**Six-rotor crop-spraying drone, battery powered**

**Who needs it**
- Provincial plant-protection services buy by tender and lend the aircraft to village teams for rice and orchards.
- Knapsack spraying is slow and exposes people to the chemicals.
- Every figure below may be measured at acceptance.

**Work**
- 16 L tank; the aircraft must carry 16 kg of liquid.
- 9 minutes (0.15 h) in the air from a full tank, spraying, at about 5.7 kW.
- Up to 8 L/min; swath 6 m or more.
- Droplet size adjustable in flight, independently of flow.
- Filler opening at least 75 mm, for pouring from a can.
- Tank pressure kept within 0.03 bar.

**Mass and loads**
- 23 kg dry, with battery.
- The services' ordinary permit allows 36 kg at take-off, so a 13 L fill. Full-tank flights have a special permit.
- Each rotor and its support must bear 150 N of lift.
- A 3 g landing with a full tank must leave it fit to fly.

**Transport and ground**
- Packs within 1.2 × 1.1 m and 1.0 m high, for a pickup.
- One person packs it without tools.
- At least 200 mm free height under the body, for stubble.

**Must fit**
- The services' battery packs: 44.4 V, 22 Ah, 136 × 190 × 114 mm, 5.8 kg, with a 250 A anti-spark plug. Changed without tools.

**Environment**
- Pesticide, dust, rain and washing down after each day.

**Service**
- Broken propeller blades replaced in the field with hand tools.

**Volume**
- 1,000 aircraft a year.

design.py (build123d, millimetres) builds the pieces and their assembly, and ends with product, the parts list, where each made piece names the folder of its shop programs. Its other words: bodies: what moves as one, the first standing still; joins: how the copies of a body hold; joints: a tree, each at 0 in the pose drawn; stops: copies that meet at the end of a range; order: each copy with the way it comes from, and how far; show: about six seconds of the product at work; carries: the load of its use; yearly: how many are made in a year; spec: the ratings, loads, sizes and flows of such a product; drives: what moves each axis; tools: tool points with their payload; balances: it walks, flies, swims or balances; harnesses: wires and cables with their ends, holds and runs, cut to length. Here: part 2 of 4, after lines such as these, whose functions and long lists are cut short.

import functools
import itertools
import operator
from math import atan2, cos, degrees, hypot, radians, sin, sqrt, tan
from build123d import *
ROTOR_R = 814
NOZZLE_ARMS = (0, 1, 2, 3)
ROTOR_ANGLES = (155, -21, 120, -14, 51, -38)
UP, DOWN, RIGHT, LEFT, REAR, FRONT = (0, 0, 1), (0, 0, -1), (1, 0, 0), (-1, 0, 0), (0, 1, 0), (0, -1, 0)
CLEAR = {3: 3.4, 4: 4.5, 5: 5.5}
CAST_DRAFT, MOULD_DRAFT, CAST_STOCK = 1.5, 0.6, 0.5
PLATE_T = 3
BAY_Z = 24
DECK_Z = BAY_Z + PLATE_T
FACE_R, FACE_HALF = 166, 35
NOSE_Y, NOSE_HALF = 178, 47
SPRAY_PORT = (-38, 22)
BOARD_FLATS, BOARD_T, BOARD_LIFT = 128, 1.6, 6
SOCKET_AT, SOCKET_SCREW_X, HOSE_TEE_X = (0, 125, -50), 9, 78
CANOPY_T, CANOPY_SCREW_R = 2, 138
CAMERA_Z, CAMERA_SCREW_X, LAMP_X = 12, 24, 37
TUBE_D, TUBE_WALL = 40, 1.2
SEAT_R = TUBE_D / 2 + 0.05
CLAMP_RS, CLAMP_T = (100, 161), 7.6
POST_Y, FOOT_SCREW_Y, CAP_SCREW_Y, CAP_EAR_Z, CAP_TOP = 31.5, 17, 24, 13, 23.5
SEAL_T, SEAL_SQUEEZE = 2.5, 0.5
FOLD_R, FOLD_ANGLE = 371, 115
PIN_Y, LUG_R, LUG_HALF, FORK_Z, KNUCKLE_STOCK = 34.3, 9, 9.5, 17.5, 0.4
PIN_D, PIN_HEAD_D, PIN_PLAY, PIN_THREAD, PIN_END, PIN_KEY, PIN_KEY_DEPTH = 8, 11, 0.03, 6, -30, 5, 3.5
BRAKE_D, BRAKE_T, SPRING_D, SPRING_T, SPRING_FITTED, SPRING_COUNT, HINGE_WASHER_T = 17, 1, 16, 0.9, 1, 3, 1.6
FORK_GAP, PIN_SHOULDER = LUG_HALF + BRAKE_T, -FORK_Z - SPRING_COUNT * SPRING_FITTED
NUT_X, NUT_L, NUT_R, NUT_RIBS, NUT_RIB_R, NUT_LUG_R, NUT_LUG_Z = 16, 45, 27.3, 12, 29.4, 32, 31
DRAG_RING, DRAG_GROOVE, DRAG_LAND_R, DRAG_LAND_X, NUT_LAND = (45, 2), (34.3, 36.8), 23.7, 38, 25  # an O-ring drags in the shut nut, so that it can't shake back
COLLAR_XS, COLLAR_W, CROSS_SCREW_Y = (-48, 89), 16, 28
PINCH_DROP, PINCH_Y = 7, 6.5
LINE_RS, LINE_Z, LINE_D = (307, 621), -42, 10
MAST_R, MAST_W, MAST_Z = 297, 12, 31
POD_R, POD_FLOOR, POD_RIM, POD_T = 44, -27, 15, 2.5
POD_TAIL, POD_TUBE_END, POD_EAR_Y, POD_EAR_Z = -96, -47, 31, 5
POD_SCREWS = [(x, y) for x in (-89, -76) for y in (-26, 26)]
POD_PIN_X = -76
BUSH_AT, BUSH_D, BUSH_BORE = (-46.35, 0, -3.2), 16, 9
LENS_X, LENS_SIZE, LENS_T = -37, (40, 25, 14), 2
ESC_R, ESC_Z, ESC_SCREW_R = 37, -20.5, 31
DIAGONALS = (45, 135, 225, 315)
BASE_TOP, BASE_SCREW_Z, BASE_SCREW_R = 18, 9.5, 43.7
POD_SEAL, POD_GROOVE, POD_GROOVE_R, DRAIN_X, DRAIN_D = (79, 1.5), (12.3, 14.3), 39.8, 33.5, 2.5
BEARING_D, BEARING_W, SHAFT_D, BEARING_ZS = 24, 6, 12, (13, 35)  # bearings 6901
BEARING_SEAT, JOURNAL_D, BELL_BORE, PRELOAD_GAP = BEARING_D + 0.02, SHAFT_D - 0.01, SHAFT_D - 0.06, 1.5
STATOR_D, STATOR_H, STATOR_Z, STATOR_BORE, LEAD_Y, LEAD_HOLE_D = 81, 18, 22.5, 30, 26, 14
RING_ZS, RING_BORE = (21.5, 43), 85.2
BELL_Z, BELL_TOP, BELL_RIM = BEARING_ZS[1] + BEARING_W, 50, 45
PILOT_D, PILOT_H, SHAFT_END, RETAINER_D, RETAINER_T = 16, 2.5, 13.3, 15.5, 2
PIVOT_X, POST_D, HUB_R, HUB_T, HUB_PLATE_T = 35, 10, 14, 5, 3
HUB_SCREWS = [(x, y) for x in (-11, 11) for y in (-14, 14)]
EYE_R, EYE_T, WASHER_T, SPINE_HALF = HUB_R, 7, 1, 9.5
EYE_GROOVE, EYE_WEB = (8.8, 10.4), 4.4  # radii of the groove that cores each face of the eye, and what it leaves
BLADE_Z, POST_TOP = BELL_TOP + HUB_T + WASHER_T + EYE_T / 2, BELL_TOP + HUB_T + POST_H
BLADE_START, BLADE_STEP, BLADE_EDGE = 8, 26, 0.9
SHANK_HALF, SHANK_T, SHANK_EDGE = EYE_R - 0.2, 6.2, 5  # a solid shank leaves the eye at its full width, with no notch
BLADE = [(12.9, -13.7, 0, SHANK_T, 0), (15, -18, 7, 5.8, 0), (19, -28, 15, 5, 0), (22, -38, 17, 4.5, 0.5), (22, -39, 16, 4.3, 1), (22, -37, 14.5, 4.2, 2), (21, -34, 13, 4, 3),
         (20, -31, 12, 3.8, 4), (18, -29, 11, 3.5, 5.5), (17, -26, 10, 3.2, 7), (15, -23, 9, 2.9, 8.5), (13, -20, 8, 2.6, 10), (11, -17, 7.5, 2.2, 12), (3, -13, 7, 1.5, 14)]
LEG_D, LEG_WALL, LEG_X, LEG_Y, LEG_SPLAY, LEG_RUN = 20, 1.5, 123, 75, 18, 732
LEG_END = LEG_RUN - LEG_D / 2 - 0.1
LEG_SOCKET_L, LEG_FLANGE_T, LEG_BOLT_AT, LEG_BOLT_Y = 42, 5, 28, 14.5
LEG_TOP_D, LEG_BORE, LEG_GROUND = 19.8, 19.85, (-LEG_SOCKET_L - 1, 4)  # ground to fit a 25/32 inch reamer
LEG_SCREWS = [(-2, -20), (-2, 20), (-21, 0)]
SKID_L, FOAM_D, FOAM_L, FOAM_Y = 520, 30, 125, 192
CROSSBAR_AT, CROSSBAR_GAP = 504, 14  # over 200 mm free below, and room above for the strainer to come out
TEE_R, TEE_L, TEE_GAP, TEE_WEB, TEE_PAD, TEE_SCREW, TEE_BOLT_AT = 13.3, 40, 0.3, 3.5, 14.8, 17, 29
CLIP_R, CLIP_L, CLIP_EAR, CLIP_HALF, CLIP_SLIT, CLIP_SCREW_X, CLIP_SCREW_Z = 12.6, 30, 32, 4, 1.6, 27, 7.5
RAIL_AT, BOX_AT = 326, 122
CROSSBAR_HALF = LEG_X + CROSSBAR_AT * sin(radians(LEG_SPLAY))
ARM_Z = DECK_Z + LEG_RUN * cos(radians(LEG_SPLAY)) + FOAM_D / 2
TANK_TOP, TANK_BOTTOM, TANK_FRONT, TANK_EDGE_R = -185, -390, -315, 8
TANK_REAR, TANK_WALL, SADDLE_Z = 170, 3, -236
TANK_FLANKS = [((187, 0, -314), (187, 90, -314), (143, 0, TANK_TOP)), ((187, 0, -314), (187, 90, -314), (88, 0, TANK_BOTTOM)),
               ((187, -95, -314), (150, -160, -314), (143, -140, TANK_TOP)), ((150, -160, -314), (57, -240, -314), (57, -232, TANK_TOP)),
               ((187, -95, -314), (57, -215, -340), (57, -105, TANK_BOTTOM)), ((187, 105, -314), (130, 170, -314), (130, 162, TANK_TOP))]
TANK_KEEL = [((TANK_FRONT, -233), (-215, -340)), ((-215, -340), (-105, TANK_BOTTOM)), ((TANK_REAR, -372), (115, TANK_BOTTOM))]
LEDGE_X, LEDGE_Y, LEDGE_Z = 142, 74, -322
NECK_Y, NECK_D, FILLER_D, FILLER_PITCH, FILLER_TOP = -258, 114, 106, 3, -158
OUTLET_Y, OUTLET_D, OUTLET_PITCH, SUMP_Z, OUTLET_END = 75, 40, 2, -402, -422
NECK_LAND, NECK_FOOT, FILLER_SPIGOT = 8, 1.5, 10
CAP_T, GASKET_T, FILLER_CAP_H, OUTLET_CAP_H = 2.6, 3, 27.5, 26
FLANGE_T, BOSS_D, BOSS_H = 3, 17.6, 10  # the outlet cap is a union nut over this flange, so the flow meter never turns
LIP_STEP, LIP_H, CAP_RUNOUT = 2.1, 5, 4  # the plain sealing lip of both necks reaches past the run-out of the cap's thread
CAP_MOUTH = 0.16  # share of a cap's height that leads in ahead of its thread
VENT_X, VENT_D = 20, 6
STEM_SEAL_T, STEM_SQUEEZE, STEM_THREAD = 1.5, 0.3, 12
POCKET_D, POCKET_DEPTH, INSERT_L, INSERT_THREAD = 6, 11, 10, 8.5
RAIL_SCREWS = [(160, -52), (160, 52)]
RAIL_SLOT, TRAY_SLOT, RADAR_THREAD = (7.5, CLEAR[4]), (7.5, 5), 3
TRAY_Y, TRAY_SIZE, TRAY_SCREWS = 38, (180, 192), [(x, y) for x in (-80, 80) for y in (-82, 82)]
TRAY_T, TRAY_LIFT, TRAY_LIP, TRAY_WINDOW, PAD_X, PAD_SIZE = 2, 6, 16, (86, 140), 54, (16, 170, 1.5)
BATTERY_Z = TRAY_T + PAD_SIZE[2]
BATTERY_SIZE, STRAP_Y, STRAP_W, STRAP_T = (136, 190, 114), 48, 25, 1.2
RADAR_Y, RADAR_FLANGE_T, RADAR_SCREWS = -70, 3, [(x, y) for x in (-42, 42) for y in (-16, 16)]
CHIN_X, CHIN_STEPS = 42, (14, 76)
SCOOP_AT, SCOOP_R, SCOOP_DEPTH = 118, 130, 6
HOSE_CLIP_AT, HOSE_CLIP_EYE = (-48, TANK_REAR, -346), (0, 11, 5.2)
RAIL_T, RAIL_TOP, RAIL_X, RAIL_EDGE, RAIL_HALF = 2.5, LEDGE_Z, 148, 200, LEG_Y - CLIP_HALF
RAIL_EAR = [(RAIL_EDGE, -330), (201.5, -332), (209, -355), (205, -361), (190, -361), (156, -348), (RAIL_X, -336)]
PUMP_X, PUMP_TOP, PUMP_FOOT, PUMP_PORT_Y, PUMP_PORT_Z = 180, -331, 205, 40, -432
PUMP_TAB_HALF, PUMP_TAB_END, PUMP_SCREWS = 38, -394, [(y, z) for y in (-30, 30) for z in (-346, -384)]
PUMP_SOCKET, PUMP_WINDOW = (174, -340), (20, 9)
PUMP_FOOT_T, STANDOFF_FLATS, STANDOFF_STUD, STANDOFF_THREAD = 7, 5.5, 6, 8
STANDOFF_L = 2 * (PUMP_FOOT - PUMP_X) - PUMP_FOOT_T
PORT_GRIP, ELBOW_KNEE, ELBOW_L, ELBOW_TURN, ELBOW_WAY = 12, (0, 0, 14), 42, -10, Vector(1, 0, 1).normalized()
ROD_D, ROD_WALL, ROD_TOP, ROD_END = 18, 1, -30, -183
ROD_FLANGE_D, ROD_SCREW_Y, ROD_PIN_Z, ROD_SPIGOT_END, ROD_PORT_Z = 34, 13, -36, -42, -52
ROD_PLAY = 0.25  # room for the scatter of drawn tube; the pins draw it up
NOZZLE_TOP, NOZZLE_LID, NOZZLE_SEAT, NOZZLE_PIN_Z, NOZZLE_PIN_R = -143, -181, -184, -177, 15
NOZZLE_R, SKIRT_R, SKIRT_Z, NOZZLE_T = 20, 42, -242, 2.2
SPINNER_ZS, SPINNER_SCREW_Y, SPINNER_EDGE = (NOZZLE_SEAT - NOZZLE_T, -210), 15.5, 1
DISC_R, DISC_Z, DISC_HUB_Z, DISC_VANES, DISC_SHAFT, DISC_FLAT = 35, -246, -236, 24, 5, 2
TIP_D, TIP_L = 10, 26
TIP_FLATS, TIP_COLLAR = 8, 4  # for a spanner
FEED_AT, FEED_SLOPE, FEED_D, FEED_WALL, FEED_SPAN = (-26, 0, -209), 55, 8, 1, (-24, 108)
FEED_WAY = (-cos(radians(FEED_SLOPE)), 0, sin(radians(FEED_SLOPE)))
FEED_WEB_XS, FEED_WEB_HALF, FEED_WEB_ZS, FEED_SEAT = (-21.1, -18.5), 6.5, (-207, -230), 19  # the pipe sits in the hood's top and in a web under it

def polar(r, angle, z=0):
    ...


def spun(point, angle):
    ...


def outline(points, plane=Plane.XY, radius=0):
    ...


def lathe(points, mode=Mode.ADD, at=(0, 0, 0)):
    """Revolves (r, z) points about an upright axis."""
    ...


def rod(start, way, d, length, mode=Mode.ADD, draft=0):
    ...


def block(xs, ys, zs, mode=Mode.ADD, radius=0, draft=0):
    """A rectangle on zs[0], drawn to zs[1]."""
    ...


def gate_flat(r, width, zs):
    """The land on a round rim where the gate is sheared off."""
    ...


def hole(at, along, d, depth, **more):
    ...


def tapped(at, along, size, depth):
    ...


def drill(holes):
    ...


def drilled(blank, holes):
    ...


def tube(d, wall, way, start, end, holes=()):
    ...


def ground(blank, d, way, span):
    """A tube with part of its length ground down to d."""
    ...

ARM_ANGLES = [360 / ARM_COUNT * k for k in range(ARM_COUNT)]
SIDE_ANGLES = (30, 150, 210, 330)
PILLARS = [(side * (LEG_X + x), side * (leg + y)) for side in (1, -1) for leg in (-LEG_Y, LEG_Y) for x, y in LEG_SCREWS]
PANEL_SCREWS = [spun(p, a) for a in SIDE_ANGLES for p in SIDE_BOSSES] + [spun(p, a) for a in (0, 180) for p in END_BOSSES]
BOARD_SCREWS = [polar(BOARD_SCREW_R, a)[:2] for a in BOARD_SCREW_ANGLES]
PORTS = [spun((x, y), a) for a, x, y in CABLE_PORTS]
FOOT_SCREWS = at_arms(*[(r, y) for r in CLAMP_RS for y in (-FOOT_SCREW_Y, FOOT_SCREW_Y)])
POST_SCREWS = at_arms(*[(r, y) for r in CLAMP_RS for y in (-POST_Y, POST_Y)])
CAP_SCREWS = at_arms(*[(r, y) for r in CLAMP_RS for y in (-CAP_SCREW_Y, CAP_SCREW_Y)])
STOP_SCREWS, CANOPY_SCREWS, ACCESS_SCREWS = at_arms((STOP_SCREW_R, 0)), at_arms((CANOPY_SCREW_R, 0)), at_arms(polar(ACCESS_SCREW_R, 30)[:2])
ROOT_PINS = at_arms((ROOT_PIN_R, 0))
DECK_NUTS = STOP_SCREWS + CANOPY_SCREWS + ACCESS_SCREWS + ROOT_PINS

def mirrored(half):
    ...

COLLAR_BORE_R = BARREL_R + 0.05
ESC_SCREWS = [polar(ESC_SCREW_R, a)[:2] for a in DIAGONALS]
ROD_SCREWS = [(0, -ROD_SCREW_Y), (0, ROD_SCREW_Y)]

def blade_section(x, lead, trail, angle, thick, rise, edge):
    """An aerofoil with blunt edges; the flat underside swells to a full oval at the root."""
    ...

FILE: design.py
@functools.cache
def make_blade_ccw():
    root = blade_section(0, SHANK_HALF, -SHANK_HALF, 0, SHANK_T, 0, SHANK_EDGE)
    neck, *aerofoil = [blade_section(BLADE_START + BLADE_STEP * k, *row, BLADE_EDGE if k else SHANK_EDGE) for k, row in enumerate(BLADE)]
    with BuildPart() as part:
        loft(aerofoil)
        loft([root, neck, aerofoil[0]], ruled=True)
        lathe([(0, -EYE_T / 2), (EYE_R - 0.3, -EYE_T / 2), (EYE_R, -1), (EYE_R, 1), (EYE_R - 0.3, EYE_T / 2), (0, EYE_T / 2)])
        rod((0, 0, -EYE_T / 2), UP, POST_D + 0.2, EYE_T, Mode.SUBTRACT)
        inner, outer = EYE_GROOVE
        for side in (1, -1):
            lathe([(r, side * t / 2) for r, t in ((inner, EYE_T), (inner + 0.2, EYE_WEB), (outer - 0.2, EYE_WEB), (outer, EYE_T))], Mode.SUBTRACT)
    return part.part


def make_blade_cw():
    with BuildPart() as part:
        add(make_blade_ccw())
        mirror(about=Plane.XZ, mode=Mode.REPLACE)
    return part.part


# ---- Landing gear: a leg's pieces have their z along the leg

UNDERSIDE = Plane(Rot(0, LEG_SPLAY, 0))
LEG_SOCKET_CORE = [(0, -LEG_SOCKET_L), (9.5, -LEG_SOCKET_L), (8.6, 6), (0, 6)]


def leg_socket_casting():
    with BuildPart() as part:
        extrude(outline([(15, -12), (15, 12), (3, 27), (-7, 27), (-27, 5), (-27, -5), (-7, -27), (3, -27)], Plane.XY.offset(10), 5), -24, taper=CAST_DRAFT)
        split(bisect_by=UNDERSIDE.offset(-LEG_FLANGE_T), keep=Keep.TOP)
        rod((0, 0, 6), DOWN, 27.6, LEG_SOCKET_L + 6, draft=1)
        reach = LEG_BOLT_Y + (LEG_BOLT_AT + 2) * tan(radians(1))
        block((-5.5, 5.5), (-reach, reach), (6, -LEG_BOLT_AT - 7), draft=1)
        split(bisect_by=UNDERSIDE, keep=Keep.BOTTOM)
        lathe(LEG_SOCKET_CORE, Mode.SUBTRACT)
    return part.part


LEG_SOCKET_HOLES = [hole((0, 0, -LEG_SOCKET_L), UP, 19.5, LEG_SOCKET_L + 12, ream=LEG_BORE, countersink=21), hole((0, LEG_BOLT_Y + 0.2, -LEG_BOLT_AT), FRONT, 4.3, 8), tapped((0, -LEG_BOLT_Y - 0.2, -LEG_BOLT_AT), REAR, 4, 7),
                    *[hole(UNDERSIDE.from_local_coords((x, y, 0)), -UNDERSIDE.z_dir, CLEAR[4], LEG_FLANGE_T + 1) for x, y in LEG_SCREWS]]


def make_leg_socket():
    return drilled(leg_socket_casting(), LEG_SOCKET_HOLES)


LEG_HOLES = [hole((0, LEG_D / 2, -LEG_BOLT_AT), FRONT, 4.3, LEG_D + 2), hole((LEG_D / 2, 0, TEE_BOLT_AT - LEG_RUN), LEFT, 3.2, LEG_D + 2)]
SKID_HOLES = [hole((LEG_D / 2, y, 0), LEFT, 3.2, LEG_D + 2) for y in (-LEG_Y, LEG_Y)]
CROSSBAR_HOLES = [hole((s * (CROSSBAR_HALF - TEE_BOLT_AT), LEG_D / 2, 0), FRONT, 3.2, LEG_D + 2) for s in (-1, 1)]


def make_leg():
    with BuildPart() as part:
        add(ground(tube(LEG_D, LEG_WALL, UP, -LEG_END, 10, LEG_HOLES), LEG_TOP_D, UP, LEG_GROUND))
        split(bisect_by=UNDERSIDE, keep=Keep.BOTTOM)
    return part.part


def make_skid():
    return tube(LEG_D, LEG_WALL, REAR, -SKID_L / 2, SKID_L / 2, SKID_HOLES)


def make_crossbar():
    return tube(LEG_D, LEG_WALL, RIGHT, CROSSBAR_GAP - CROSSBAR_HALF, CROSSBAR_HALF - CROSSBAR_GAP, CROSSBAR_HOLES)


FOAM_WALL = (FOAM_D - LEG_D) / 2 + 0.2


def make_foam_sleeve():
    return tube(FOAM_D, FOAM_WALL, REAR, -FOAM_L / 2, FOAM_L / 2)


def tee_screws(angle):
    return [(TEE_SCREW / tan(radians(angle / 2)), TEE_SCREW), (-TEE_SCREW * tan(radians(angle / 2)), TEE_SCREW)]


def tee_seats(angle, reach=TEE_L + 5):
    with BuildPart() as part:
        rod((-reach, 0, 0), RIGHT, LEG_D + 0.04, 2 * reach)
        rod((0, 0, 0), polar(1, angle), LEG_D, reach)
    return part.part


def make_skid_tee(angle=90, bolts=(0, TEE_BOLT_AT)):
    """One half of a tee whose branch leaves the X axis at that angle."""
    (x1, _), (x0, _) = tee_screws(angle)
    x0, x1 = min(x0 - 6, -20), max(x1 + 6, 20)
    plan = [(x0, -16), (x1, -16), (x1, TEE_SCREW + 3), spun((TEE_L, -TEE_R - 1), angle), spun((TEE_L, TEE_R + 1), angle), (x0, TEE_SCREW + 3)]
    with BuildPart() as part:
        rod((-TEE_L, 0, 0), RIGHT, 2 * TEE_R, 2 * TEE_L)
        rod((0, 0, 0), polar(1, angle), 2 * TEE_R - 0.4, TEE_L + 2)
        block((-TEE_L, TEE_L), (0, TEE_L + 8), (0, TEE_WEB))
        for at in bolts:
            rod(polar(at, angle, TEE_PAD), DOWN, 8, 4, draft=-10)
        extrude(outline(plan, Plane.XY.offset(TEE_GAP)), 15, taper=1, mode=Mode.INTERSECT)
        add(tee_seats(angle), mode=Mode.SUBTRACT)
        for x, y in [*tee_screws(angle), *[polar(at, angle)[:2] for at in bolts]]:
            rod((x, y, 0), UP, 3.2, 15, Mode.SUBTRACT, -MOULD_DRAFT)
    return part.part


def make_bar_tee_a():
    return make_skid_tee(90 - LEG_SPLAY, [TEE_BOLT_AT])


def make_bar_tee_b():
    return make_skid_tee(90 + LEG_SPLAY, [TEE_BOLT_AT])


def leg_clamp_section():
    with BuildSketch() as sketch:
        Circle(CLIP_R)
        Rectangle(CLIP_EAR, 2 * CLIP_HALF, align=(Align.MAX, Align.CENTER))
        Circle(LEG_D / 2 + 0.03, mode=Mode.SUBTRACT)
        fillet([v for v in sketch.vertices() if abs(v.Y) > 1], 1)
    return sketch.sketch


LEG_CLAMP_HOLES = [hole((-CLIP_SCREW_X, CLIP_HALF, z), FRONT, CLEAR[4], 2 * CLIP_HALF + 2) for z in (-CLIP_SCREW_Z, CLIP_SCREW_Z)]


def make_leg_clamp():
    with BuildPart() as part:
        extrude(leg_clamp_section(), CLIP_L / 2, both=True)
        Box(CLIP_EAR, CLIP_SLIT, CLIP_L, align=(Align.MAX, Align.CENTER, Align.CENTER), mode=Mode.SUBTRACT)
        drill(LEG_CLAMP_HOLES)
    return part.part


RAIL_BOLTS = [(LEG_X + x, z - DECK_Z) for x, z in (spun((-CLIP_SCREW_X, s - RAIL_AT), LEG_SPLAY) for s in (-CLIP_SCREW_Z, CLIP_SCREW_Z))]


def make_tank_rail():
    knee = RAIL_TOP - 2 * RAIL_T
    with BuildPart() as part:
        block((RAIL_X, RAIL_EDGE), (2 * RAIL_T - RAIL_HALF, RAIL_HALF - 2 * RAIL_T), (RAIL_TOP - RAIL_T, RAIL_TOP))
        block((RAIL_EDGE, PUMP_FOOT - RAIL_T), (-PUMP_TAB_HALF, PUMP_TAB_HALF), (RAIL_TOP - RAIL_T, RAIL_TOP))
        revolve(part.faces().sort_by(Axis.X)[-1], Axis((PUMP_FOOT - RAIL_T, 0, knee), REAR), 90)
        block((PUMP_FOOT, PUMP_FOOT + RAIL_T), (-PUMP_TAB_HALF, PUMP_TAB_HALF), (PUMP_TAB_END, knee))
        fillet(part.edges().filter_by(Axis.X).group_by(Axis.Z)[0], 5)
        for side, end in ((-1, 0), (1, -1)):
            revolve(part.faces().sort_by(Axis.Y)[end], Axis((0, side * (RAIL_HALF - 2 * RAIL_T), knee), (-side, 0, 0)), 90)
            extrude(outline([(RAIL_X, knee), (RAIL_EDGE, knee), *RAIL_EAR], Plane.XZ.offset(-side * RAIL_HALF)), RAIL_T, (0, -side, 0))
        with BuildSketch(Plane.XY.offset(RAIL_TOP)):
            with Locations(*RAIL_SCREWS):
                SlotOverall(*RAIL_SLOT, rotation=90)
        extrude(amount=-RAIL_T, mode=Mode.SUBTRACT)
        drill([hole((x, -RAIL_HALF, z), REAR, CLEAR[4], 2 * RAIL_HALF) for x, z in RAIL_BOLTS])
        drill([hole((PUMP_FOOT, y, z), RIGHT, CLEAR[3], RAIL_T) for y, z in PUMP_SCREWS])
        with Locations((PUMP_SOCKET[0], RAIL_HALF, PUMP_SOCKET[1])):
            Box(PUMP_WINDOW[0], 3 * RAIL_T, PUMP_WINDOW[1], mode=Mode.SUBTRACT)
    return part.part


# ---- Tank

def facet(a, b, c, inset=0):
    normal = (Vector(b) - Vector(a)).cross(Vector(c) - Vector(a)).normalized()
    normal *= 1 if normal.dot(Vector(a) - Vector(0, 0, -290)) > 0 else -1
    return Plane(Vector(a) - normal * inset, z_dir=normal)


def keel_facet(a, b, inset=0):
    return facet((0, *a), (1, *a), (0, *b), inset)


@functools.cache
def tank_kernel():
    """The faceted body, one edge radius inside the skin."""
    r = TANK_EDGE_R
    with BuildPart() as part:
        block((-200, 200), (TANK_FRONT, TANK_REAR - r), (TANK_BOTTOM + r, TANK_TOP - r))
        for points, side in itertools.product(TANK_FLANKS, (1, -1)):
            split(bisect_by=facet(*[(side * x, y, z) for x, y, z in points], r), keep=Keep.BOTTOM)
        with BuildSketch(Plane.XY.offset(TANK_TOP - r)):
            with Locations((0, NECK_Y + 40)):
                SlotCenterToCenter(80, NECK_D - 2 * r, rotation=90)
        extrude(amount=-170)
        for a, b in TANK_KEEL:
            split(bisect_by=keel_facet(a, b, r), keep=Keep.BOTTOM)
        extrude(outline([(-85 - r, -170), (-68 - r, SADDLE_Z - r), (200, SADDLE_Z - r), (200, -170)], Plane.YZ), 200, both=True, mode=Mode.SUBTRACT)
        for side in (1, -1):
            block((side * (LEDGE_X - r), side * 200), (-LEDGE_Y - r, LEDGE_Y + r), (TANK_BOTTOM, LEDGE_Z + r), Mode.SUBTRACT)
    return part.part


def tank_form(wall=0):
    """The skin with its sump, or the room inside that wall."""
    skin = offset(tank_kernel(), TANK_EDGE_R - wall, kind=Kind.ARC)
    sump_r, ledge = OUTLET_D / 2 + 1 - 0.4 * wall, (LEDGE_X - wall, LEDGE_Y + wall, -LEDGE_Z - wall)
    with BuildPart() as part:
        add(skin)
        fillet([e for e in part.edges() if sum(abs(abs(u) - v) < 0.01 for u, v in zip(e @ 0.5, ledge)) == 2], 3 + wall)
        lathe([(0, 0), (sump_r, 0), (sump_r + 17, 17), (0, 17)], at=(0, OUTLET_Y, SUMP_Z + wall))
        with Locations(CHIN.origin + CHIN_RUN * SCOOP_AT + CHIN.z_dir * (SCOOP_R - SCOOP_DEPTH)):
            Sphere(SCOOP_R + wall, mode=Mode.SUBTRACT)
    return part.part


CHIN = keel_facet(*TANK_KEEL[1])
CHIN_RUN = (Vector(0, *TANK_KEEL[1][1]) - CHIN.origin).normalized()
TANK_INSERTS = [*[((s * x, s * y, LEDGE_Z), DOWN) for s in (1, -1) for x, y in RAIL_SCREWS],
                *[((x, TRAY_Y + y, SADDLE_Z), UP) for x, y in TRAY_SCREWS], *[(CHIN.origin + CHIN_RUN * s + Vector(x, 0, 0), CHIN.z_dir) for s in CHIN_STEPS for x in (-CHIN_X, CHIN_X)],
                (HOSE_CLIP_AT, REAR)]
RADAR_INSERTS = [((x, RADAR_Y + y, TANK_BOTTOM), DOWN) for x, y in RADAR_SCREWS]
TANK_OPENINGS = [hole((0, NECK_Y, TANK_TOP), DOWN, FILLER_D - 2 * NECK_LAND, 5), hole((0, OUTLET_Y, SUMP_Z), UP, OUTLET_D - 2 * NECK_LAND, 5)]


POCKET = [(0, 0), (POCKET_D / 2, 0), (POCKET_D / 2, -POCKET_DEPTH), (0, -POCKET_DEPTH)]


def at_inserts(shape):
    return [Plane(at, z_dir=way) * shape for at, way in TANK_INSERTS + RADAR_INSERTS]


def insert_boss():
    """The melt closes over a pin of the mould in a blind boss, so the wall stays whole behind each insert."""
    r, end = POCKET_D / 2 + TANK_WALL, -POCKET_DEPTH - TANK_WALL
    with BuildPart() as part:
        lathe([(0, -2), (r + 1, -2), (r + 1, -TANK_WALL), (r, -TANK_WALL - 1), (r, end), (0, end)])
        fillet(part.edges().group_by(Axis.Z)[0], TANK_WALL)
    return part.part


def tank_moulding():
    skin, room, bosses, pockets = tank_form(), tank_form(TANK_WALL), at_inserts(insert_boss()), at_inserts(make_round(*POCKET))
    with BuildPart() as part:
        add(skin)
        add(room, mode=Mode.SUBTRACT)
        add(bosses)
        add(pockets, mode=Mode.SUBTRACT)
    return part.part


def make_tank():
    return drilled(tank_moulding(), TANK_OPENINGS)


# Both threaded necks are mouldings of their own, spin-welded into the tank
def threaded_neck(d, length, spigot, stock):
    r, spigot_r, lean = d / 2, d / 2 - NECK_LAND, (spigot - TANK_WALL) * tan(radians(1))
    with BuildPart() as part:
        lathe([(spigot_r - 2.5 - lean, -spigot), (spigot_r - lean, -spigot), (spigot_r, 0), (r + 0.4, 0), (r + 0.4, NECK_FOOT), (r + stock, NECK_FOOT), (r, length - LIP_H - LIP_STEP),
               (r - LIP_STEP, length - LIP_H), (r - LIP_STEP - 0.1, length), (r - 4.2, length), (r - 4.5, 2.5), (spigot_r - 2.4, 2.5)])
    return part.part


def make_filler_neck(stock=0):
    return threaded_neck(FILLER_D, FILLER_TOP - TANK_TOP, FILLER_SPIGOT, stock)


def make_outlet_neck(stock=0):
    return threaded_neck(OUTLET_D, SUMP_Z - OUTLET_END, TANK_WALL, stock)


def cap_room(thread_d, height, threaded=True):
    seat_r, runout = thread_d / 2 - LIP_STEP + 0.2, -CAP_T - CAP_RUNOUT
    r, start = thread_d / 2, height * CAP_MOUTH - height
    wall = [(r, start), (r, runout), (seat_r + 0.05, runout)] if threaded else [(seat_r + 0.22, start)]
    return [(0, -height), (r + 0.35, -height), (r + 0.25, start), *wall, (seat_r, -CAP_T), (0, -CAP_T)]


def screw_cap(thread_d, height, ribs, rib_h, room):
    """A ribbed cap with its crown on z = 0, open downward."""
    r = thread_d / 2 + 2.5
    with BuildPart() as part:
        rod((0, 0, -height), UP, 2 * r, height, draft=0.7)
        fillet(part.edges().group_by(Axis.Z)[-1], 2)
        for k in range(ribs):
            extrude(outline([spun(p, 360 / ribs * k) for p in ((r - 1.5, -rib_h - 1), (r + rib_h, -rib_h), (r + rib_h, rib_h), (r - 1.5, rib_h + 1))], Plane.XY.offset(-height)), height - 3, taper=0.7)
        lathe(room, Mode.SUBTRACT)
    return part.part


def make_filler_cap(room=cap_room(FILLER_D, FILLER_CAP_H)):
    return drilled(screw_cap(FILLER_D, FILLER_CAP_H, 24, 2, room), [hole((VENT_X, 0, 0), DOWN, VENT_D, CAP_T)])


def make_outlet_cap(room=cap_room(OUTLET_D, OUTLET_CAP_H)):
    return drilled(screw_cap(OUTLET_D, OUTLET_CAP_H, 16, 0.8, room), [hole((0, 0, 0), DOWN, BOSS_D + 0.6, CAP_T)])


FLANGE_D, FLANGE_TAP = OUTLET_D - 2 * LIP_STEP, tapped((0, 0, BOSS_H), DOWN, 12, 15)


def make_outlet_flange():
    with BuildPart() as part:
        rod((0, 0, 0), UP, FLANGE_D, FLANGE_T)
        rod((0, 0, 0), UP, BOSS_D, BOSS_H)
        drill([FLANGE_TAP])
    return part.part


def make_filler_gasket():
    return tube(FILLER_D - 2 * LIP_STEP + 0.6, 6, UP, 0, GASKET_T)


def make_outlet_gasket():
    return tube(OUTLET_D - 2 * LIP_STEP + 0.6, 5, UP, 0, GASKET_T)


def tray_plan(length):
    """The floor, with slots for the straps and a window to thread them through."""
    with BuildSketch() as sketch:
        Rectangle(TRAY_SIZE[0], length)
        RectangleRounded(*TRAY_WINDOW, 10, mode=Mode.SUBTRACT)
        with GridLocations(BATTERY_SIZE[0] + 6, 2 * STRAP_Y, 2, 2):
            SlotOverall(STRAP_W + 8, 6, rotation=90, mode=Mode.SUBTRACT)
        for x, y in TRAY_SCREWS:
            with Locations((x, y)):
                SlotOverall(*TRAY_SLOT, rotation=degrees(atan2(y, x)), mode=Mode.SUBTRACT)
    return sketch.sketch


def make_battery_tray():
    """A lip at each end stops the battery fore and aft."""
    knee = TRAY_SIZE[1] / 2 - TRAY_T
    with BuildPart() as part:
        extrude(tray_plan(2 * knee), TRAY_T)
        for side, end in ((-1, 0), (1, -1)):
            revolve(part.faces().sort_by(Axis.Y)[end], Axis((0, side * knee, 2 * TRAY_T), (side, 0, 0)), 90)
            block((-TRAY_SIZE[0] / 2, TRAY_SIZE[0] / 2), (side * (knee + TRAY_T), side * (knee + 2 * TRAY_T)), (2 * TRAY_T, TRAY_LIP))
        fillet(part.edges().filter_by(Axis.Y).group_by(Axis.Z)[-1], 5)
    return part.part


# ---- Nozzles

ROD_SPIGOT_D = ROD_D - 2 * ROD_WALL - ROD_PLAY
ROD_MOUNT_HOLES = [*[hole((x, y, POD_FLOOR), DOWN, CLEAR[3], 5) for x, y in ROD_SCREWS], tapped((ROD_SPIGOT_D / 2, 0, ROD_PIN_Z), LEFT, 3, 8.5)]
DROP_ROD_HOLES = [hole((ROD_D / 2, 0, ROD_PIN_Z), LEFT, 3.2, 3), hole((ROD_D / 2, 0, NOZZLE_PIN_Z), LEFT, 3.2, 3), hole((-ROD_D / 2, 0, ROD_PORT_Z), RIGHT, 11, 5)]


def make_rod_mount():
    with BuildPart() as part:
        rod((0, 0, POD_FLOOR), DOWN, ROD_FLANGE_D, POD_FLOOR - ROD_TOP)
        rod((0, 0, ROD_TOP), DOWN, ROD_SPIGOT_D, ROD_TOP - ROD_SPIGOT_END)
        chamfer(part.edges().group_by(Axis.Z)[0], 0.5)
        drill(ROD_MOUNT_HOLES)
    return part.part


def make_drop_rod():
    return tube(ROD_D, ROD_WALL, UP, ROD_END, ROD_TOP, DROP_ROD_HOLES)


SPINNER_SCREWS = [(0, -SPINNER_SCREW_Y), (0, SPINNER_SCREW_Y)]
NOZZLE_SOCKET_R = 12.3
NOZZLE_CAP_HOLES = [hole((0, 0, NOZZLE_TOP), DOWN, ROD_D, 48, ream=ROD_D + ROD_PLAY, countersink=19.4), hole((NOZZLE_PIN_R, 0, NOZZLE_PIN_Z), LEFT, 2.3, 8)]


def nozzle_cap_moulding():
    with BuildPart() as part:
        lathe([(8.7, NOZZLE_SEAT), (NOZZLE_R + 1.5, NOZZLE_SEAT), (NOZZLE_R + 1.3, NOZZLE_LID), (NOZZLE_SOCKET_R, NOZZLE_LID), (NOZZLE_SOCKET_R - 0.4, NOZZLE_TOP - 1.5), (10.8, NOZZLE_TOP), (8.3, NOZZLE_TOP)])
        block((10, NOZZLE_PIN_R + 0.04), (-3, 3), (NOZZLE_LID, NOZZLE_PIN_Z + 3.2), draft=MOULD_DRAFT)  # boss for the pin's thread
        gate_flat(NOZZLE_R + 1.5, 3, (NOZZLE_SEAT, NOZZLE_SEAT + 2))
        drill([hole((x, y, NOZZLE_LID), DOWN, CLEAR[3], 3) for x, y in SPINNER_SCREWS])
    return part.part


def make_nozzle_cap():
    return drilled(nozzle_cap_moulding(), NOZZLE_CAP_HOLES)


def nozzle_form(wall=0):
    """Barrel, flared skirt and the hood for the feed pipe; or the room inside them, with its corners rounded by half the wall."""
    r, top = NOZZLE_R - wall, NOZZLE_SEAT - wall
    with BuildPart() as part:
        block((wall - 33, -10), (wall - 7.6, 7.6 - wall), (-238, -198), draft=1)
        split(bisect_by=Plane(FEED_AT, z_dir=FEED_WAY).offset(-1.8 * wall), keep=Keep.BOTTOM)
        if wall:
            fillet([e for e in part.edges() - part.edges().group_by(Axis.Z)[0] if e.center().X < -r], wall / 2)
        with BuildSketch(Plane.XZ):
            with BuildLine():
                Polyline((r + 0.6, -220 - 0.2 * wall), (r, top), (0, top), (0, SKIRT_Z), (SKIRT_R - wall, SKIRT_Z), (SKIRT_R - wall - 0.2, -239 - 0.8 * wall))
                RadiusArc((SKIRT_R - wall - 0.2, -239 - 0.8 * wall), (r + 0.6, -220 - 0.2 * wall), 45 + wall)
            make_face()
        revolve()
        if wall:
            fillet(part.edges().group_by(Axis.Z)[-1], wall / 2)
            block(FEED_WEB_XS, (-FEED_WEB_HALF, FEED_WEB_HALF), FEED_WEB_ZS, Mode.SUBTRACT, wall / 4, MOULD_DRAFT)
    return part.part


def nozzle_housing_moulding():
    with BuildPart() as part:
        add(nozzle_form())
        gate_flat(SKIRT_R, 4, (SKIRT_Z, SKIRT_Z + 2))
        add(nozzle_form(NOZZLE_T), mode=Mode.SUBTRACT)
        drill([hole((x, y, NOZZLE_SEAT), DOWN, d, NOZZLE_T) for x, y, d in [(0, 0, 14), *[(*p, CLEAR[3]) for p in SPINNER_SCREWS]]])
    return part.part


NOZZLE_HOUSING_HOLES = [hole(Vector(FEED_AT) + Vector(FEED_WAY), -Vector(FEED_WAY), FEED_D + 0.1, FEED_SEAT + 1)]


def make_nozzle_housing():
    return drilled(nozzle_housing_moulding(), NOZZLE_HOUSING_HOLES)


def make_feed_pipe():
    return tube(FEED_D, FEED_WALL, UP, *FEED_SPAN)

def make_spray_disc():
    with BuildPart() as part:
        lathe([(0, DISC_Z), (DISC_R, DISC_Z), (DISC_R - 0.1, DISC_Z + 1.8), (6.5, DISC_Z + 1.8), (5, DISC_Z + 3), (4.8, DISC_HUB_Z), (0, DISC_HUB_Z)])
        with BuildSketch(Plane.XY.offset(DISC_Z + 1.8)):
            with PolarLocations(27, DISC_VANES):
                Rectangle(14, 1.2, rotation=20)
        extrude(amount=2)
        with BuildSketch(Plane.XY.offset(DISC_Z)):
            Circle(DISC_SHAFT / 2 + 0.05)
            split(bisect_by=Plane.YZ.offset(DISC_FLAT + 0.05), keep=Keep.BOTTOM)
        extrude(amount=DISC_HUB_Z - DISC_Z, taper=-MOULD_DRAFT, mode=Mode.SUBTRACT)
    return part.part


DISC_NUT_TAP = tapped((0, 0, 0), DOWN, 4, 7.5)
DISC_NUT = [(TIP_D / 2, 0), (TIP_D / 2, -8), (1.5, -TIP_L)]


def make_disc_nut():
    with BuildPart() as part:
        lathe([(0, 0), *DISC_NUT, (0, -TIP_L)])
        for side in (1, -1):
            block((-TIP_D, TIP_D), (side * TIP_FLATS / 2, side * TIP_D), (-TIP_L, -TIP_COLLAR), Mode.SUBTRACT)
        drill([DISC_NUT_TAP])
    return part.part


# ---- Bought parts

def make_screw(standard):
    kind, size, *_ = standard.split()
    d, length = map(float, size.lstrip("M").split("x"))
    cap_r = {2.9: 2.75, 3: 2.75, 4: 3.5, 5: 4.25}[d]
    head = {"ISO4762": [(d / 2, 0), (cap_r, 0), (cap_r, 0.9 * d), (cap_r - 0.1 * d, d)],
            "ISO7380": [(d / 2, 0), (0.95 * d, 0), (0.87 * d, 0.22 * d), (0.42 * d, 0.55 * d)],
            "ISO10642": [(d / 2, -0.62 * d), (1.12 * d, 0)],
            "TAPPING": [(d / 2, 0), (cap_r, 0), (cap_r, 1.4), (1.8, 2.4)]}[kind]
    with BuildPart() as part:
        lathe([(0, -length), (d / 2, -length), *head, (0, head[-1][1])])
        with BuildSketch(Plane.XY.offset(head[-1][1])):
            RegularPolygon(0.38 * d, 6)
        extrude(amount=-0.4 * d, mode=Mode.SUBTRACT)
    return part.part


def make_hexagon(flats, length, bore):
    with BuildPart() as part:
        with BuildSketch():
            RegularPolygon(flats / 2, 6, major_radius=False)
            Circle(bore / 2, mode=Mode.SUBTRACT)
        extrude(amount=length)
    return part.part


def make_round(*profile):
    with BuildPart() as part:
        lathe(list(profile))
    return part.part


def make_washer(bore, d, thickness):
    return tube(d, (d - bore) / 2, UP, 0, thickness)


def make_insert(size):
    r = POCKET_D / 2 + 0.03
    return make_round((size / 2, 0), (r, 0), (r, -INSERT_L), (0, -INSERT_L), (0, -INSERT_THREAD), (size / 2, -INSERT_THREAD))


def make_wave_washer(bore, d, thickness, gap, waves):
    """Its crests stand a tenth into both faces of the gap."""
    swing = (gap - thickness) / 2
    rims = [Edge.make_spline([polar(r, a, swing + (swing + 0.1) * cos(radians(waves * a))) for a in range(0, 360, 15)], periodic=True) for r in (bore / 2, d / 2)]
    with BuildPart() as part:
        extrude(Face.make_surface_from_curves(*rims), thickness, UP)
    return part.part


def make_disc_spring():
    """As fitted, with its middle on z = 0 and its rim up."""
    bore_r, r, half = PIN_D / 2 + 0.1, SPRING_D / 2, SPRING_FITTED / 2
    return make_round((bore_r, -half), (r, half - SPRING_T), (r, half), (bore_r, SPRING_T - half))


def make_o_ring(bore, cord):
    with BuildPart() as part:
        Torus((bore + cord) / 2, cord / 2)
    return part.part


LEADS = [polar(3, a) for a in (150, 270, 30)]


def make_lead_seal():
    """Closes the motor's base round the three phase leads."""
    r, web = LEAD_HOLE_D / 2 + 0.4, BASE_TOP - POD_RIM
    plug = make_round((0, -1.5), (r - 1, -1.5), (r + 0.3, 0), (r, 0), (r, web), (r + 1, web), (r + 1, web + 1.2), (0, web + 1.2))
    return drilled(plug, [hole((x, y, -2), UP, 4.3, 8) for x, y, _ in LEADS])


def make_grommet(d):
    r = d / 2
    return make_round((r - 1.5, -1.5), (r + 2, -1.5), (r + 2, 0), (r, 0), (r, PLATE_T), (r + 2, PLATE_T), (r + 2, PLATE_T + 1.5), (r - 1.5, PLATE_T + 1.5))


def make_loom_bush():
    r, bore_r = BUSH_D / 2 + 0.15, BUSH_BORE / 2
    return make_round((bore_r, -2), (r + 2, -2), (r + 2, 0), (r, 0), (r, 6.6), (r + 0.7, 6.8), (r - 1, 8.5), (bore_r, 8.5))


# The valve lets air in, and out again from 0.03 bar; its lips are drawn round and open
def make_vent_valve():
    r = VENT_D / 2 + 0.15
    return make_round((1.8, 1.2), (5, 1.2), (5, 0), (r, 0), (r, -CAP_T), (r + 0.7, -CAP_T), (2.3, -CAP_T - 6), (1.8, -CAP_T - 6))


def make_stator():
    with BuildPart() as part:
        with BuildSketch(Plane.XY.offset(STATOR_Z)):
            Circle(29)
            Circle(23, mode=Mode.SUBTRACT)
            Circle(18)
            with PolarLocations(21, 6):
                Rectangle(8, 4)
            with PolarLocations(STATOR_D / 2 - 6, 36):
                Rectangle(11.9, 2.4)
            Circle(STATOR_BORE / 2, mode=Mode.SUBTRACT)
        extrude(amount=STATOR_H)
        with Locations((0, 0, STATOR_Z + STATOR_H / 2)), PolarLocations(34, 36):
            Box(8.5, 4.8, STATOR_H + 4)
    return part.part


def make_magnet_ring():
    with BuildPart() as part:
        add(tube(2 * POD_R, POD_R - RING_BORE / 2, UP, *RING_ZS))
        with Locations((0, 0, STATOR_Z + STATOR_H / 2)), PolarLocations(STATOR_D / 2 + 1.4, 40):
            Box(2, 5, STATOR_H)
    return part.part


def make_spinner():
    with BuildPart() as part:
        top, bottom = SPINNER_ZS
        lathe([(0, top), (17.6 - SPINNER_EDGE, top), (17.6, top - SPINNER_EDGE), (17.6, top - 8), (16, top - 9), (16, bottom + 2), (14, bottom),
               (6, bottom), (6, bottom - 8), (3.05, bottom - 8), (3.05, bottom + 3), (8.5, bottom + 3), (8.5, top - 4), (0, top - 4)])
        drill([hole((x, y, top), DOWN, 3, 6.5) for x, y in SPINNER_SCREWS])
    return part.part


def make_spinner_rotor():
    with BuildPart() as part:
        top, bottom = SPINNER_ZS
        lathe([(0, top - 4.1), (8, top - 4.1), (8, bottom + 3.1), (3, bottom + 3.1), (3, DISC_HUB_Z + 2), (4.75, DISC_HUB_Z + 2), (4.75, DISC_HUB_Z),
               (DISC_SHAFT / 2, DISC_HUB_Z), (DISC_SHAFT / 2, DISC_Z + 1), (2, DISC_Z + 1), (2, DISC_Z - 6), (0, DISC_Z - 6)])
        block((DISC_FLAT, 4), (-4, 4), (DISC_Z + 1, DISC_HUB_Z), Mode.SUBTRACT)
    return part.part


def make_pump():
    """Motor above, crank case and five-screw valve head below, 8 mm push-in ports: the inlet at -y, the outlet at +y."""
    foot = PUMP_FOOT - PUMP_X
    with BuildPart() as part:
        rod((0, 0, PUMP_TOP), DOWN, 44, 66)
        with Locations((0, 0, PUMP_TOP - 28)), PolarLocations(22, 16):
            Box(3.5, 3, 44)
        block((-22, 22), (-24, 24), (PUMP_TOP - 110, PUMP_TOP - 64), radius=7)
        block((-16, 16), (-18, 18), (PUMP_TOP - 127, PUMP_TOP - 110), radius=5)
        rod((0, 0, PUMP_TOP - 127), DOWN, 9, 8, draft=15)
        block((foot - PUMP_FOOT_T, foot), (-36, 36), (PUMP_TAB_END + 3, PUMP_TOP - 8))
        for y, z in ((-14, -70), (14, -70), (-14, -102), (14, -102), (0, -106)):
            rod((-20, y, PUMP_TOP + z), LEFT, 6, 4)
        for way in (FRONT, REAR):
            rod((0, 0, PUMP_PORT_Z), way, 12, PUMP_PORT_Y - PORT_GRIP)
            rod((0, (PUMP_PORT_Y - PORT_GRIP) * way[1], PUMP_PORT_Z), way, 14, PORT_GRIP)
            rod((0, (PUMP_PORT_Y - PORT_GRIP) * way[1], PUMP_PORT_Z), way, 7.92, PORT_GRIP, Mode.SUBTRACT)
        rod((0, -PUMP_PORT_Y, PUMP_PORT_Z), REAR, 5, 2 * PUMP_PORT_Y, Mode.SUBTRACT)
        lathe([(r, PUMP_TOP - z) for r, z in ((0, 7.9), (13, 7.9), (13, 48.1), (3.05, 48.1), (3.05, 66), (12, 66), (12, 80), (0, 80))], Mode.SUBTRACT)
        drill([hole((0, 0, PUMP_TOP - 73), LEFT, 3, 25), *[hole((foot, y, z), LEFT, 3, PUMP_FOOT_T) for y, z in PUMP_SCREWS]])
    return part.part


def make_pump_rotor():
    with BuildPart() as part:
        rod((0, 0, PUMP_TOP - 8), DOWN, 25, 40)
        rod((0, 0, PUMP_TOP - 48), DOWN, 6, 30)
        rod((1.5, 0, PUMP_TOP - 69), DOWN, 19, 7)
    return part.part


def make_pump_standoff():
    with BuildPart() as part:
        with BuildSketch():
            RegularPolygon(STANDOFF_FLATS / 2, 6, major_radius=False)
        extrude(amount=STANDOFF_L)
        rod((0, 0, 0), DOWN, 3, STANDOFF_STUD)
        drill([hole((0, 0, STANDOFF_L), DOWN, 3, STANDOFF_THREAD)])
    return part.part


def make_pump_elbow():
    with BuildPart() as part:
        rod((0, 0, 0), DOWN, 8, PORT_GRIP)
        rod((0, 0, 0), UP, 13, ELBOW_KNEE[2])
        with Locations(ELBOW_KNEE):
            Sphere(7)
        rod(ELBOW_KNEE, ELBOW_WAY, 13, ELBOW_L)
        rod(ELBOW_WAY * (ELBOW_L - 2) + ELBOW_KNEE, -ELBOW_WAY, 18, PORT_GRIP)
        drill([hole((0, 0, -PORT_GRIP), UP, 5, PORT_GRIP + ELBOW_KNEE[2] + 2), hole(ELBOW_KNEE, ELBOW_WAY, 5.5, ELBOW_L)])
    return part.part


def make_pump_socket():
    w, h = PUMP_WINDOW
    with BuildPart() as part:
        block((-13, 13), (-6.5, 6.5), (0, 8), radius=2)
        block((0.05 - w / 2, w / 2 - 0.05), (0.05 - h / 2, h / 2 - 0.05), (-8, 0))
    return part.part


def make_module(x, y, z):
    with BuildPart() as part:
        block((-x / 2, x / 2), (-y / 2, y / 2), (0, z), radius=4)
        chamfer(part.edges().group_by(Axis.Z)[-1], 1.5)
    return part.part


BOX_SOCKETS, BOX_SOCKET_Z = [(50, -24), (26, 0), (50, 24)], -73


def make_spray_controller():
    with BuildPart() as part:
        block((CLIP_HALF, 68), (-40, 40), (-65, 65))
        fillet(part.edges(), 5)
        block((CLIP_HALF, CLIP_HALF + RAIL_T), (-55, 55), (-16, 16))
        for x, y in itertools.product((22, 36, 50), (-40, 40)):
            block((x - 1, x + 1), (y - 0.8, y + 0.8), (-56, 56), Mode.SUBTRACT)
        for x, y in BOX_SOCKETS:
            rod((x, y, BOX_SOCKET_Z), UP, 17, 8)
        drill([hole((0, s * (LEG_Y - CLIP_SCREW_X), z), RIGHT, CLEAR[4], 8) for s in (-1, 1) for z in (-CLIP_SCREW_Z, CLIP_SCREW_Z)])
    return part.part


def make_camera():
    with BuildPart() as part:
        extrude(outline(mirrored([(42, -19), (50, -10), (50, 10), (48, 27)]), radius=4), 32)
        chamfer(part.edges().group_by(Axis.Z)[-1], 2)
        rod((0, 0, 32), UP, 26, 4, draft=20)
        drill([hole((x, 0, 36), DOWN, d, 12) for x, d in ((-LAMP_X, 18), (0, 14), (LAMP_X, 18))])
        drill([hole((x, 0, 0), UP, 3, 8) for x in (-CAMERA_SCREW_X, CAMERA_SCREW_X)])
    return part.part


def make_radar():
    with BuildPart() as part:
        block((-47, 47), (-28, 28), (0, -RADAR_FLANGE_T), radius=5)
        block((-37.5, 37.5), (-27, 27), (-RADAR_FLANGE_T, -26), radius=6, draft=7)
        drill([hole((x, y, 0), DOWN, CLEAR[4], RADAR_FLANGE_T) for x, y in RADAR_SCREWS])
    return part.part


def make_strainer():
    with BuildPart() as part:
        lathe([(4.85, 0), (8, 0), (8, 35), (0, 35), (0, 34), (7, 34), (7, 6), (4.85, 6)])
        with Locations((0, 0, 21)), PolarLocations(7.5, 8):
            Box(3, 3, 22, mode=Mode.SUBTRACT)  # the mesh in these windows is left off
    return part.part


METER_PORT, METER_STEM, METER_OUTLETS = (20, -8), 20, (RIGHT, REAR)


def make_flow_meter():
    with BuildPart() as part:
        lathe([(0, -23), (5, -23), (12, -13), (12, 0), (6, 0), (6, STEM_THREAD), (4.9, STEM_THREAD), (4.9, METER_STEM), (0, METER_STEM)])
        for way in METER_OUTLETS:
            rod((0, 0, METER_PORT[1]), way, 14, METER_PORT[0])
        drill([hole((0, 0, METER_STEM), DOWN, 7, 32), *[hole((0, 0, METER_PORT[1]), way, 6, METER_PORT[0]) for way in METER_OUTLETS]])
    return part.part


TEE_PORT, TEE_DROP = 20, 13


def make_hose_tee():
    with BuildPart() as part:
        rod((0, -TEE_PORT, -TEE_DROP), REAR, 14, 2 * TEE_PORT)
        rod((0, 0, -TEE_DROP), RIGHT, 12, TEE_PORT)
        rod((0, 0, 0), DOWN, 9, TEE_DROP - 4)
        drill([hole((0, -TEE_PORT, -TEE_DROP), REAR, 5, 2 * TEE_PORT), hole((0, 0, -TEE_DROP), RIGHT, 4, TEE_PORT), hole((0, 0, 0), DOWN, 3, 7)])
    return part.part


def make_hose_clip():
    _, y, r = HOSE_CLIP_EYE
    with BuildPart() as part:
        block((-5, 5), (-5, y), (0, 2.4))
        rod((-5, y, r), RIGHT, 2 * r, 10)
        drill([hole((-5, y, r), RIGHT, 7.9, 10), hole((0, 0, 0), UP, CLEAR[4], 3)])
    return part.part


def make_line_hanger():
    with BuildPart() as part:
        with BuildSketch(Plane.YZ):
            Circle(TUBE_D / 2 + 1.4)
            Rectangle(3, -LINE_Z, align=(Align.CENTER, Align.MAX))
            Circle(TUBE_D / 2, mode=Mode.SUBTRACT)
            with Locations((0, LINE_Z)):
                Circle(LINE_D / 2 + 1.4)
                Circle(LINE_D / 2, mode=Mode.SUBTRACT)
        extrude(amount=2.4, both=True)
    return part.part


def make_battery_socket():
    drop = SOCKET_AT[2] + DECK_Z
    with BuildPart() as part:
        block((-15, 15), (-14, 14), (drop - 9, 0), radius=3)
        drill([hole((x, 0, 0), DOWN, 3, 7) for x in (-SOCKET_SCREW_X, SOCKET_SCREW_X)])
    return part.part


def make_battery():
    with BuildPart() as part:
        Box(*BATTERY_SIZE, align=(Align.CENTER, Align.CENTER, Align.MIN))
        fillet(part.edges(), 6)
    return part.part


def make_battery_strap():
    w, _, h = BATTERY_SIZE
    with BuildPart() as part:
        with BuildSketch(Plane.XZ) as loop:
            with Locations((0, -BATTERY_Z)):
                Rectangle(w, h + BATTERY_Z, align=(Align.CENTER, Align.MIN))
            inner = fillet(loop.vertices().group_by(Axis.Y)[-1], 6)
            offset(amount=STRAP_T)
            add(inner, mode=Mode.SUBTRACT)
        extrude(amount=STRAP_W / 2, both=True)
    return part.part


# ---- Where the copies stand

def nested(*levels):
    return [functools.reduce(operator.mul, chain) for chain in itertools.product(*levels)]


def seat(point, way):
    """A place whose z points along way."""
    return Plane(point, z_dir=way).location


def level(points, z, way=UP):
    return [seat((x, y, z), way) for x, y in points]


def lifted(*heights):
    return [Pos(0, 0, z) for z in heights]


def turns(*angles):
    return [Rot(0, 0, a) for a in angles]


CRAFT = lifted(ARM_Z)
ARMS = nested(CRAFT, turns(*ARM_ANGLES))
JOINTS = nested(ARMS, [Pos(FOLD_R, 0, 0)])
HINGES = nested(JOINTS, [Pos(0, PIN_Y, 0)])
COLLARS = nested(JOINTS, [Plane.YZ.offset(x).location for x in COLLAR_XS])
MASTS = nested([ARMS[0], ARMS[5]], [Pos(MAST_R, 0, 0)])
PODS = nested(ARMS, [Pos(ROTOR_R, 0, 0)])
ROTORS = [pod * Rot(0, 0, angle - arm) for pod, angle, arm in zip(PODS, ROTOR_ANGLES, ARM_ANGLES)]
PIVOTS = nested(turns(0, 180), [Pos(PIVOT_X, 0, BLADE_Z)])
NOZZLES = [PODS[k] for k in NOZZLE_ARMS]
SIDES = nested(CRAFT, turns(0, 180))
HIPS = [Pos(LEG_X, y, -DECK_Z) * Rot(0, -LEG_SPLAY, 0) for y in (-LEG_Y, LEG_Y, 0)]
LEGS = nested(SIDES, HIPS[:2])  # right front, right rear, left rear, left front
SKIDS = nested(SIDES, HIPS[2:], lifted(-LEG_RUN))
FEET = nested(LEGS, lifted(-LEG_RUN), [Plane.YZ.location])
BAR_TEES = nested(LEGS[1:3], [Plane((0, 0, -CROSSBAR_AT), UP, FRONT).location])
TEE_BOLTS = FEET + nested(FEET + nested(BAR_TEES, turns(-LEG_SPLAY)), [Pos(0, TEE_BOLT_AT, 0)])
RAIL_CLAMPS = [leg * Pos(0, 0, -RAIL_AT) * Rot(180 * (k % 2), 0, 0) for k, leg in enumerate(LEGS)]
BOX_CLAMPS = [LEGS[2] * Plane((0, 0, -BOX_AT), FRONT, DOWN).location, LEGS[3] * Plane((0, 0, -BOX_AT), REAR, UP).location]
BOX = SIDES[1] * HIPS[2] * Pos(0, 0, -BOX_AT)
CAMERA = nested(CRAFT, [Plane((0, -NOSE_Y + 0.15, CAMERA_Z), RIGHT, FRONT).location])
FILLER = nested(CRAFT, [Pos(0, NECK_Y, FILLER_TOP)])
OUTLET = nested(CRAFT, [Pos(0, OUTLET_Y, OUTLET_END) * Rot(180, 0, 0)])
SQUEEZE = 0.5  # of the cap gaskets
CROWN = GASKET_T - SQUEEZE + CAP_T
METER = OUTLET[0] * Pos(0, 0, GASKET_T - SQUEEZE + BOSS_H + STEM_SEAL_T - STEM_SQUEEZE) * Rot(180, 0, 0)
TRAY = nested(CRAFT, [Pos(0, TRAY_Y, SADDLE_Z + TRAY_LIFT)])
RADAR = nested(CRAFT, [Pos(0, RADAR_Y, TANK_BOTTOM)])
HOSE_CLIP = nested(CRAFT, [Plane(HOSE_CLIP_AT, RIGHT, REAR).location])
HOSE_TEES = nested(SIDES, [Pos(HOSE_TEE_X, 0, -DECK_Z)])
PUMPS = nested(CRAFT, [Pos(x, 0, 0) for x in (PUMP_X, -PUMP_X)], turns(180))
PUMP_SOCKETS = nested(SIDES, [Plane((PUMP_SOCKET[0], RAIL_HALF, PUMP_SOCKET[1]), RIGHT, REAR).location])
ELBOW = CRAFT[0] * Plane((-PUMP_X, PUMP_PORT_Y, PUMP_PORT_Z), RIGHT, REAR).location * Rot(0, 0, ELBOW_TURN)
# Avionics: place and size
PILOT_AT, PILOT_SIZE = (0, 0, DECK_Z + PLATE_T), (72, 48, 20)
BUS_AT, BUS_SIZE = (62, 0, DECK_Z + PLATE_T), (28, 56, 16)
POWER_AT, POWER_SIZE = (0, 128, DECK_Z), (54, 34, 18)
RADIO_AT, RADIO_SIZE = (12, -131, DECK_Z), (40, 44, 20)

PLACES = {
    "Lower plate": nested(CRAFT, lifted(-DECK_Z)),
    "Deck": nested(CRAFT, lifted(BAY_Z)),
    "Access plate": nested(CRAFT, lifted(DECK_Z)),
    "Canopy": CRAFT,
    "Side panel": nested(CRAFT, turns(*SIDE_ANGLES), lifted(-BAY_Z)),
    "Nose panel": nested(CRAFT, lifted(-BAY_Z)),
    "Tail panel": nested(CRAFT, turns(180), lifted(-BAY_Z)),
    "Root saddle": ARMS,
    "Root cap": nested(ARMS, [Pos(r, 0, 0) for r in CLAMP_RS]),
    "Root seal": nested(ARMS, [Pos(FACE_R - SEAL_SQUEEZE, 0, 0)]),
    "Distribution board": nested(CRAFT, lifted(BOARD_LIFT - BAY_Z)),
    "Board standoff": nested(CRAFT, level(BOARD_SCREWS, -BAY_Z)),
    "Board screw": nested(CRAFT, level(BOARD_SCREWS, -DECK_Z, DOWN)),
    "Board nut": nested(CRAFT, level(BOARD_SCREWS, BOARD_LIFT + BOARD_T - BAY_Z)),
    "Foot screw": nested(CRAFT, level(FOOT_SCREWS, -DECK_Z, DOWN)),
    "Post screw": nested(CRAFT, level(POST_SCREWS, DECK_Z)),
    "Cap screw": nested(CRAFT, level(CAP_SCREWS, CAP_EAR_Z)),
    "Root pin": nested(CRAFT, level(ROOT_PINS, DECK_Z)),
    "Stop screw": nested(CRAFT, level(STOP_SCREWS, DECK_Z)),
    "Panel screw": nested(CRAFT, level(PANEL_SCREWS, -DECK_Z, DOWN)),
    "Deck nut": nested(CRAFT, level(DECK_NUTS, BAY_Z, DOWN)),
    "Access screw": nested(CRAFT, level(ACCESS_SCREWS, DECK_Z + PLATE_T)),
    "Canopy screw": nested(CRAFT, level(CANOPY_SCREWS, DECK_Z + CANOPY_T)),
    "Grommet": nested(CRAFT, level([*PORTS[:3], SPRAY_PORT], -DECK_Z) + level(PORTS, BAY_Z)),
    "Main grommet": nested(CRAFT, lifted(-DECK_Z)),
    "Pillar": nested(CRAFT, level(PILLARS, -BAY_Z)),
    "Pillar screw": nested(CRAFT, level(PILLARS, DECK_Z)),
    "Camera": CAMERA,
    "Camera lamp": nested(CAMERA, [Pos(x, 0, 0) for x in (-LAMP_X, LAMP_X)]),
    "Camera lens": CAMERA,
    "Camera screw": nested(CAMERA, level([(-CAMERA_SCREW_X, 0), (CAMERA_SCREW_X, 0)], -2.3, DOWN)),
    "Flight controller": nested(CRAFT, [Pos(PILOT_AT)]),
    "Bus hub": nested(CRAFT, [Pos(BUS_AT)]),
    "Power module": nested(CRAFT, [Pos(POWER_AT)]),
    "Receiver": nested(CRAFT, [Pos(RADIO_AT)]),
    "Inner tube": ARMS,
    "Outer tube": ARMS,
    "Inner knuckle": JOINTS,
    "Outer knuckle": JOINTS,
    "Lock nut": nested(JOINTS, [Plane.YZ.offset(NUT_X).location]),
    "Drag ring": nested(JOINTS, [Plane.YZ.offset(sum(DRAG_GROOVE) / 2).location]),
    "Hinge pin": HINGES,
    "Friction washer": nested(HINGES, lifted(-FORK_GAP)),
    "Disc spring": nested(HINGES, [Pos(0, 0, -FORK_Z - (k + 0.5) * SPRING_FITTED) * Rot(180 * k, 0, 0) for k in range(SPRING_COUNT)]),
    "Hinge washer": nested(HINGES, [seat((0, 0, PIN_SHOULDER), DOWN)]),
    "Hinge nut": nested(HINGES, [seat((0, 0, PIN_SHOULDER - HINGE_WASHER_T), DOWN)]),
    "Joint collar": COLLARS,
    "Cross screw": nested(COLLARS, turns(0, 180), [seat((CROSS_SCREW_Y, 0, 0), RIGHT)]),
    "Collar screw": nested(COLLARS, [seat((PINCH_Y, -COLLAR_BORE_R - PINCH_DROP, 0), RIGHT)]),
    "Mast collar": nested(MASTS, [Plane.YZ.location]),
    "Mast screw": nested(MASTS, [seat((0, PINCH_Y, -SEAT_R - PINCH_DROP), REAR)]),
    "Satellite mast": nested(MASTS[:1], lifted(MAST_Z)),
    "Satellite puck": nested(MASTS[:1], lifted(MAST_Z)),
    "Antenna": nested(MASTS[1:], lifted(MAST_Z)),
    "Line hanger": nested([ARMS[k] for k in NOZZLE_ARMS], [Pos(r, 0, 0) for r in LINE_RS]),
    "Pod": PODS,
    "Loom bush": nested(PODS, [seat(BUSH_AT, RIGHT)]),
    "Pod cap": PODS,
    "Pod screw": nested(PODS, level(POD_SCREWS, POD_EAR_Z)),
    "Pod pin": nested(PODS, [Pos(POD_PIN_X, 0, CAP_TOP)]),
    "Lamp lens": nested(PODS, [Pos(LENS_X, 0, POD_FLOOR)]),
    "Motor controller": nested(PODS, lifted(ESC_Z)),
    "Thermal pad": nested(PODS, [Pos(18, 0, POD_FLOOR + POD_T - 0.5)]),
    "Controller screw": nested(PODS, level(ESC_SCREWS, ESC_Z + BOARD_T)),
    "Motor base": PODS,
    "Pod seal": nested(PODS, lifted(sum(POD_GROOVE) / 2)),
    "Lead seal": nested(PODS, [Pos(0, LEAD_Y, POD_RIM)]),
    "Preload washer": nested(PODS, lifted(BEARING_ZS[1] - PRELOAD_GAP)),
    "Base screw": nested(PODS, turns(*DIAGONALS), [seat((BASE_SCREW_R, 0, BASE_SCREW_Z), RIGHT)]),
    "Bearing outer": nested(PODS, lifted(*BEARING_ZS)),
    "Bearing inner": nested(PODS, lifted(*BEARING_ZS)),
    "Stator": PODS,
    "Magnet ring": ROTORS,
    "Bell": ROTORS,
    "Motor shaft": ROTORS,
    "Bearing spacer": ROTORS,
    "Shaft retainer": nested(ROTORS, lifted(BEARING_ZS[0] - RETAINER_T)),
    "Shaft screw": nested(ROTORS, [seat((0, 0, BEARING_ZS[0] - RETAINER_T), DOWN)]),
    "Hub": nested(ROTORS, lifted(BELL_TOP)),
    "Hub screw": nested(ROTORS, level(HUB_SCREWS, BELL_TOP + HUB_T)),
    "Hub plate": nested(ROTORS, lifted(POST_TOP)),
    "Blade washer": nested(ROTORS, PIVOTS, lifted(-EYE_T / 2 - WASHER_T, EYE_T / 2)),
    "Wave washer": nested(ROTORS, PIVOTS, lifted(EYE_T / 2 + WASHER_T)),
    "Blade CCW": nested(ROTORS[::2], PIVOTS),
    "Blade CW": nested(ROTORS[1::2], PIVOTS),
    "Blade screw": nested(ROTORS, PIVOTS, lifted(POST_TOP + HUB_PLATE_T - BLADE_Z)),
    "Leg socket": LEGS,
    "Socket screw": nested(CRAFT, level(PILLARS, -DECK_Z - LEG_FLANGE_T, DOWN)),
    "Leg": LEGS,
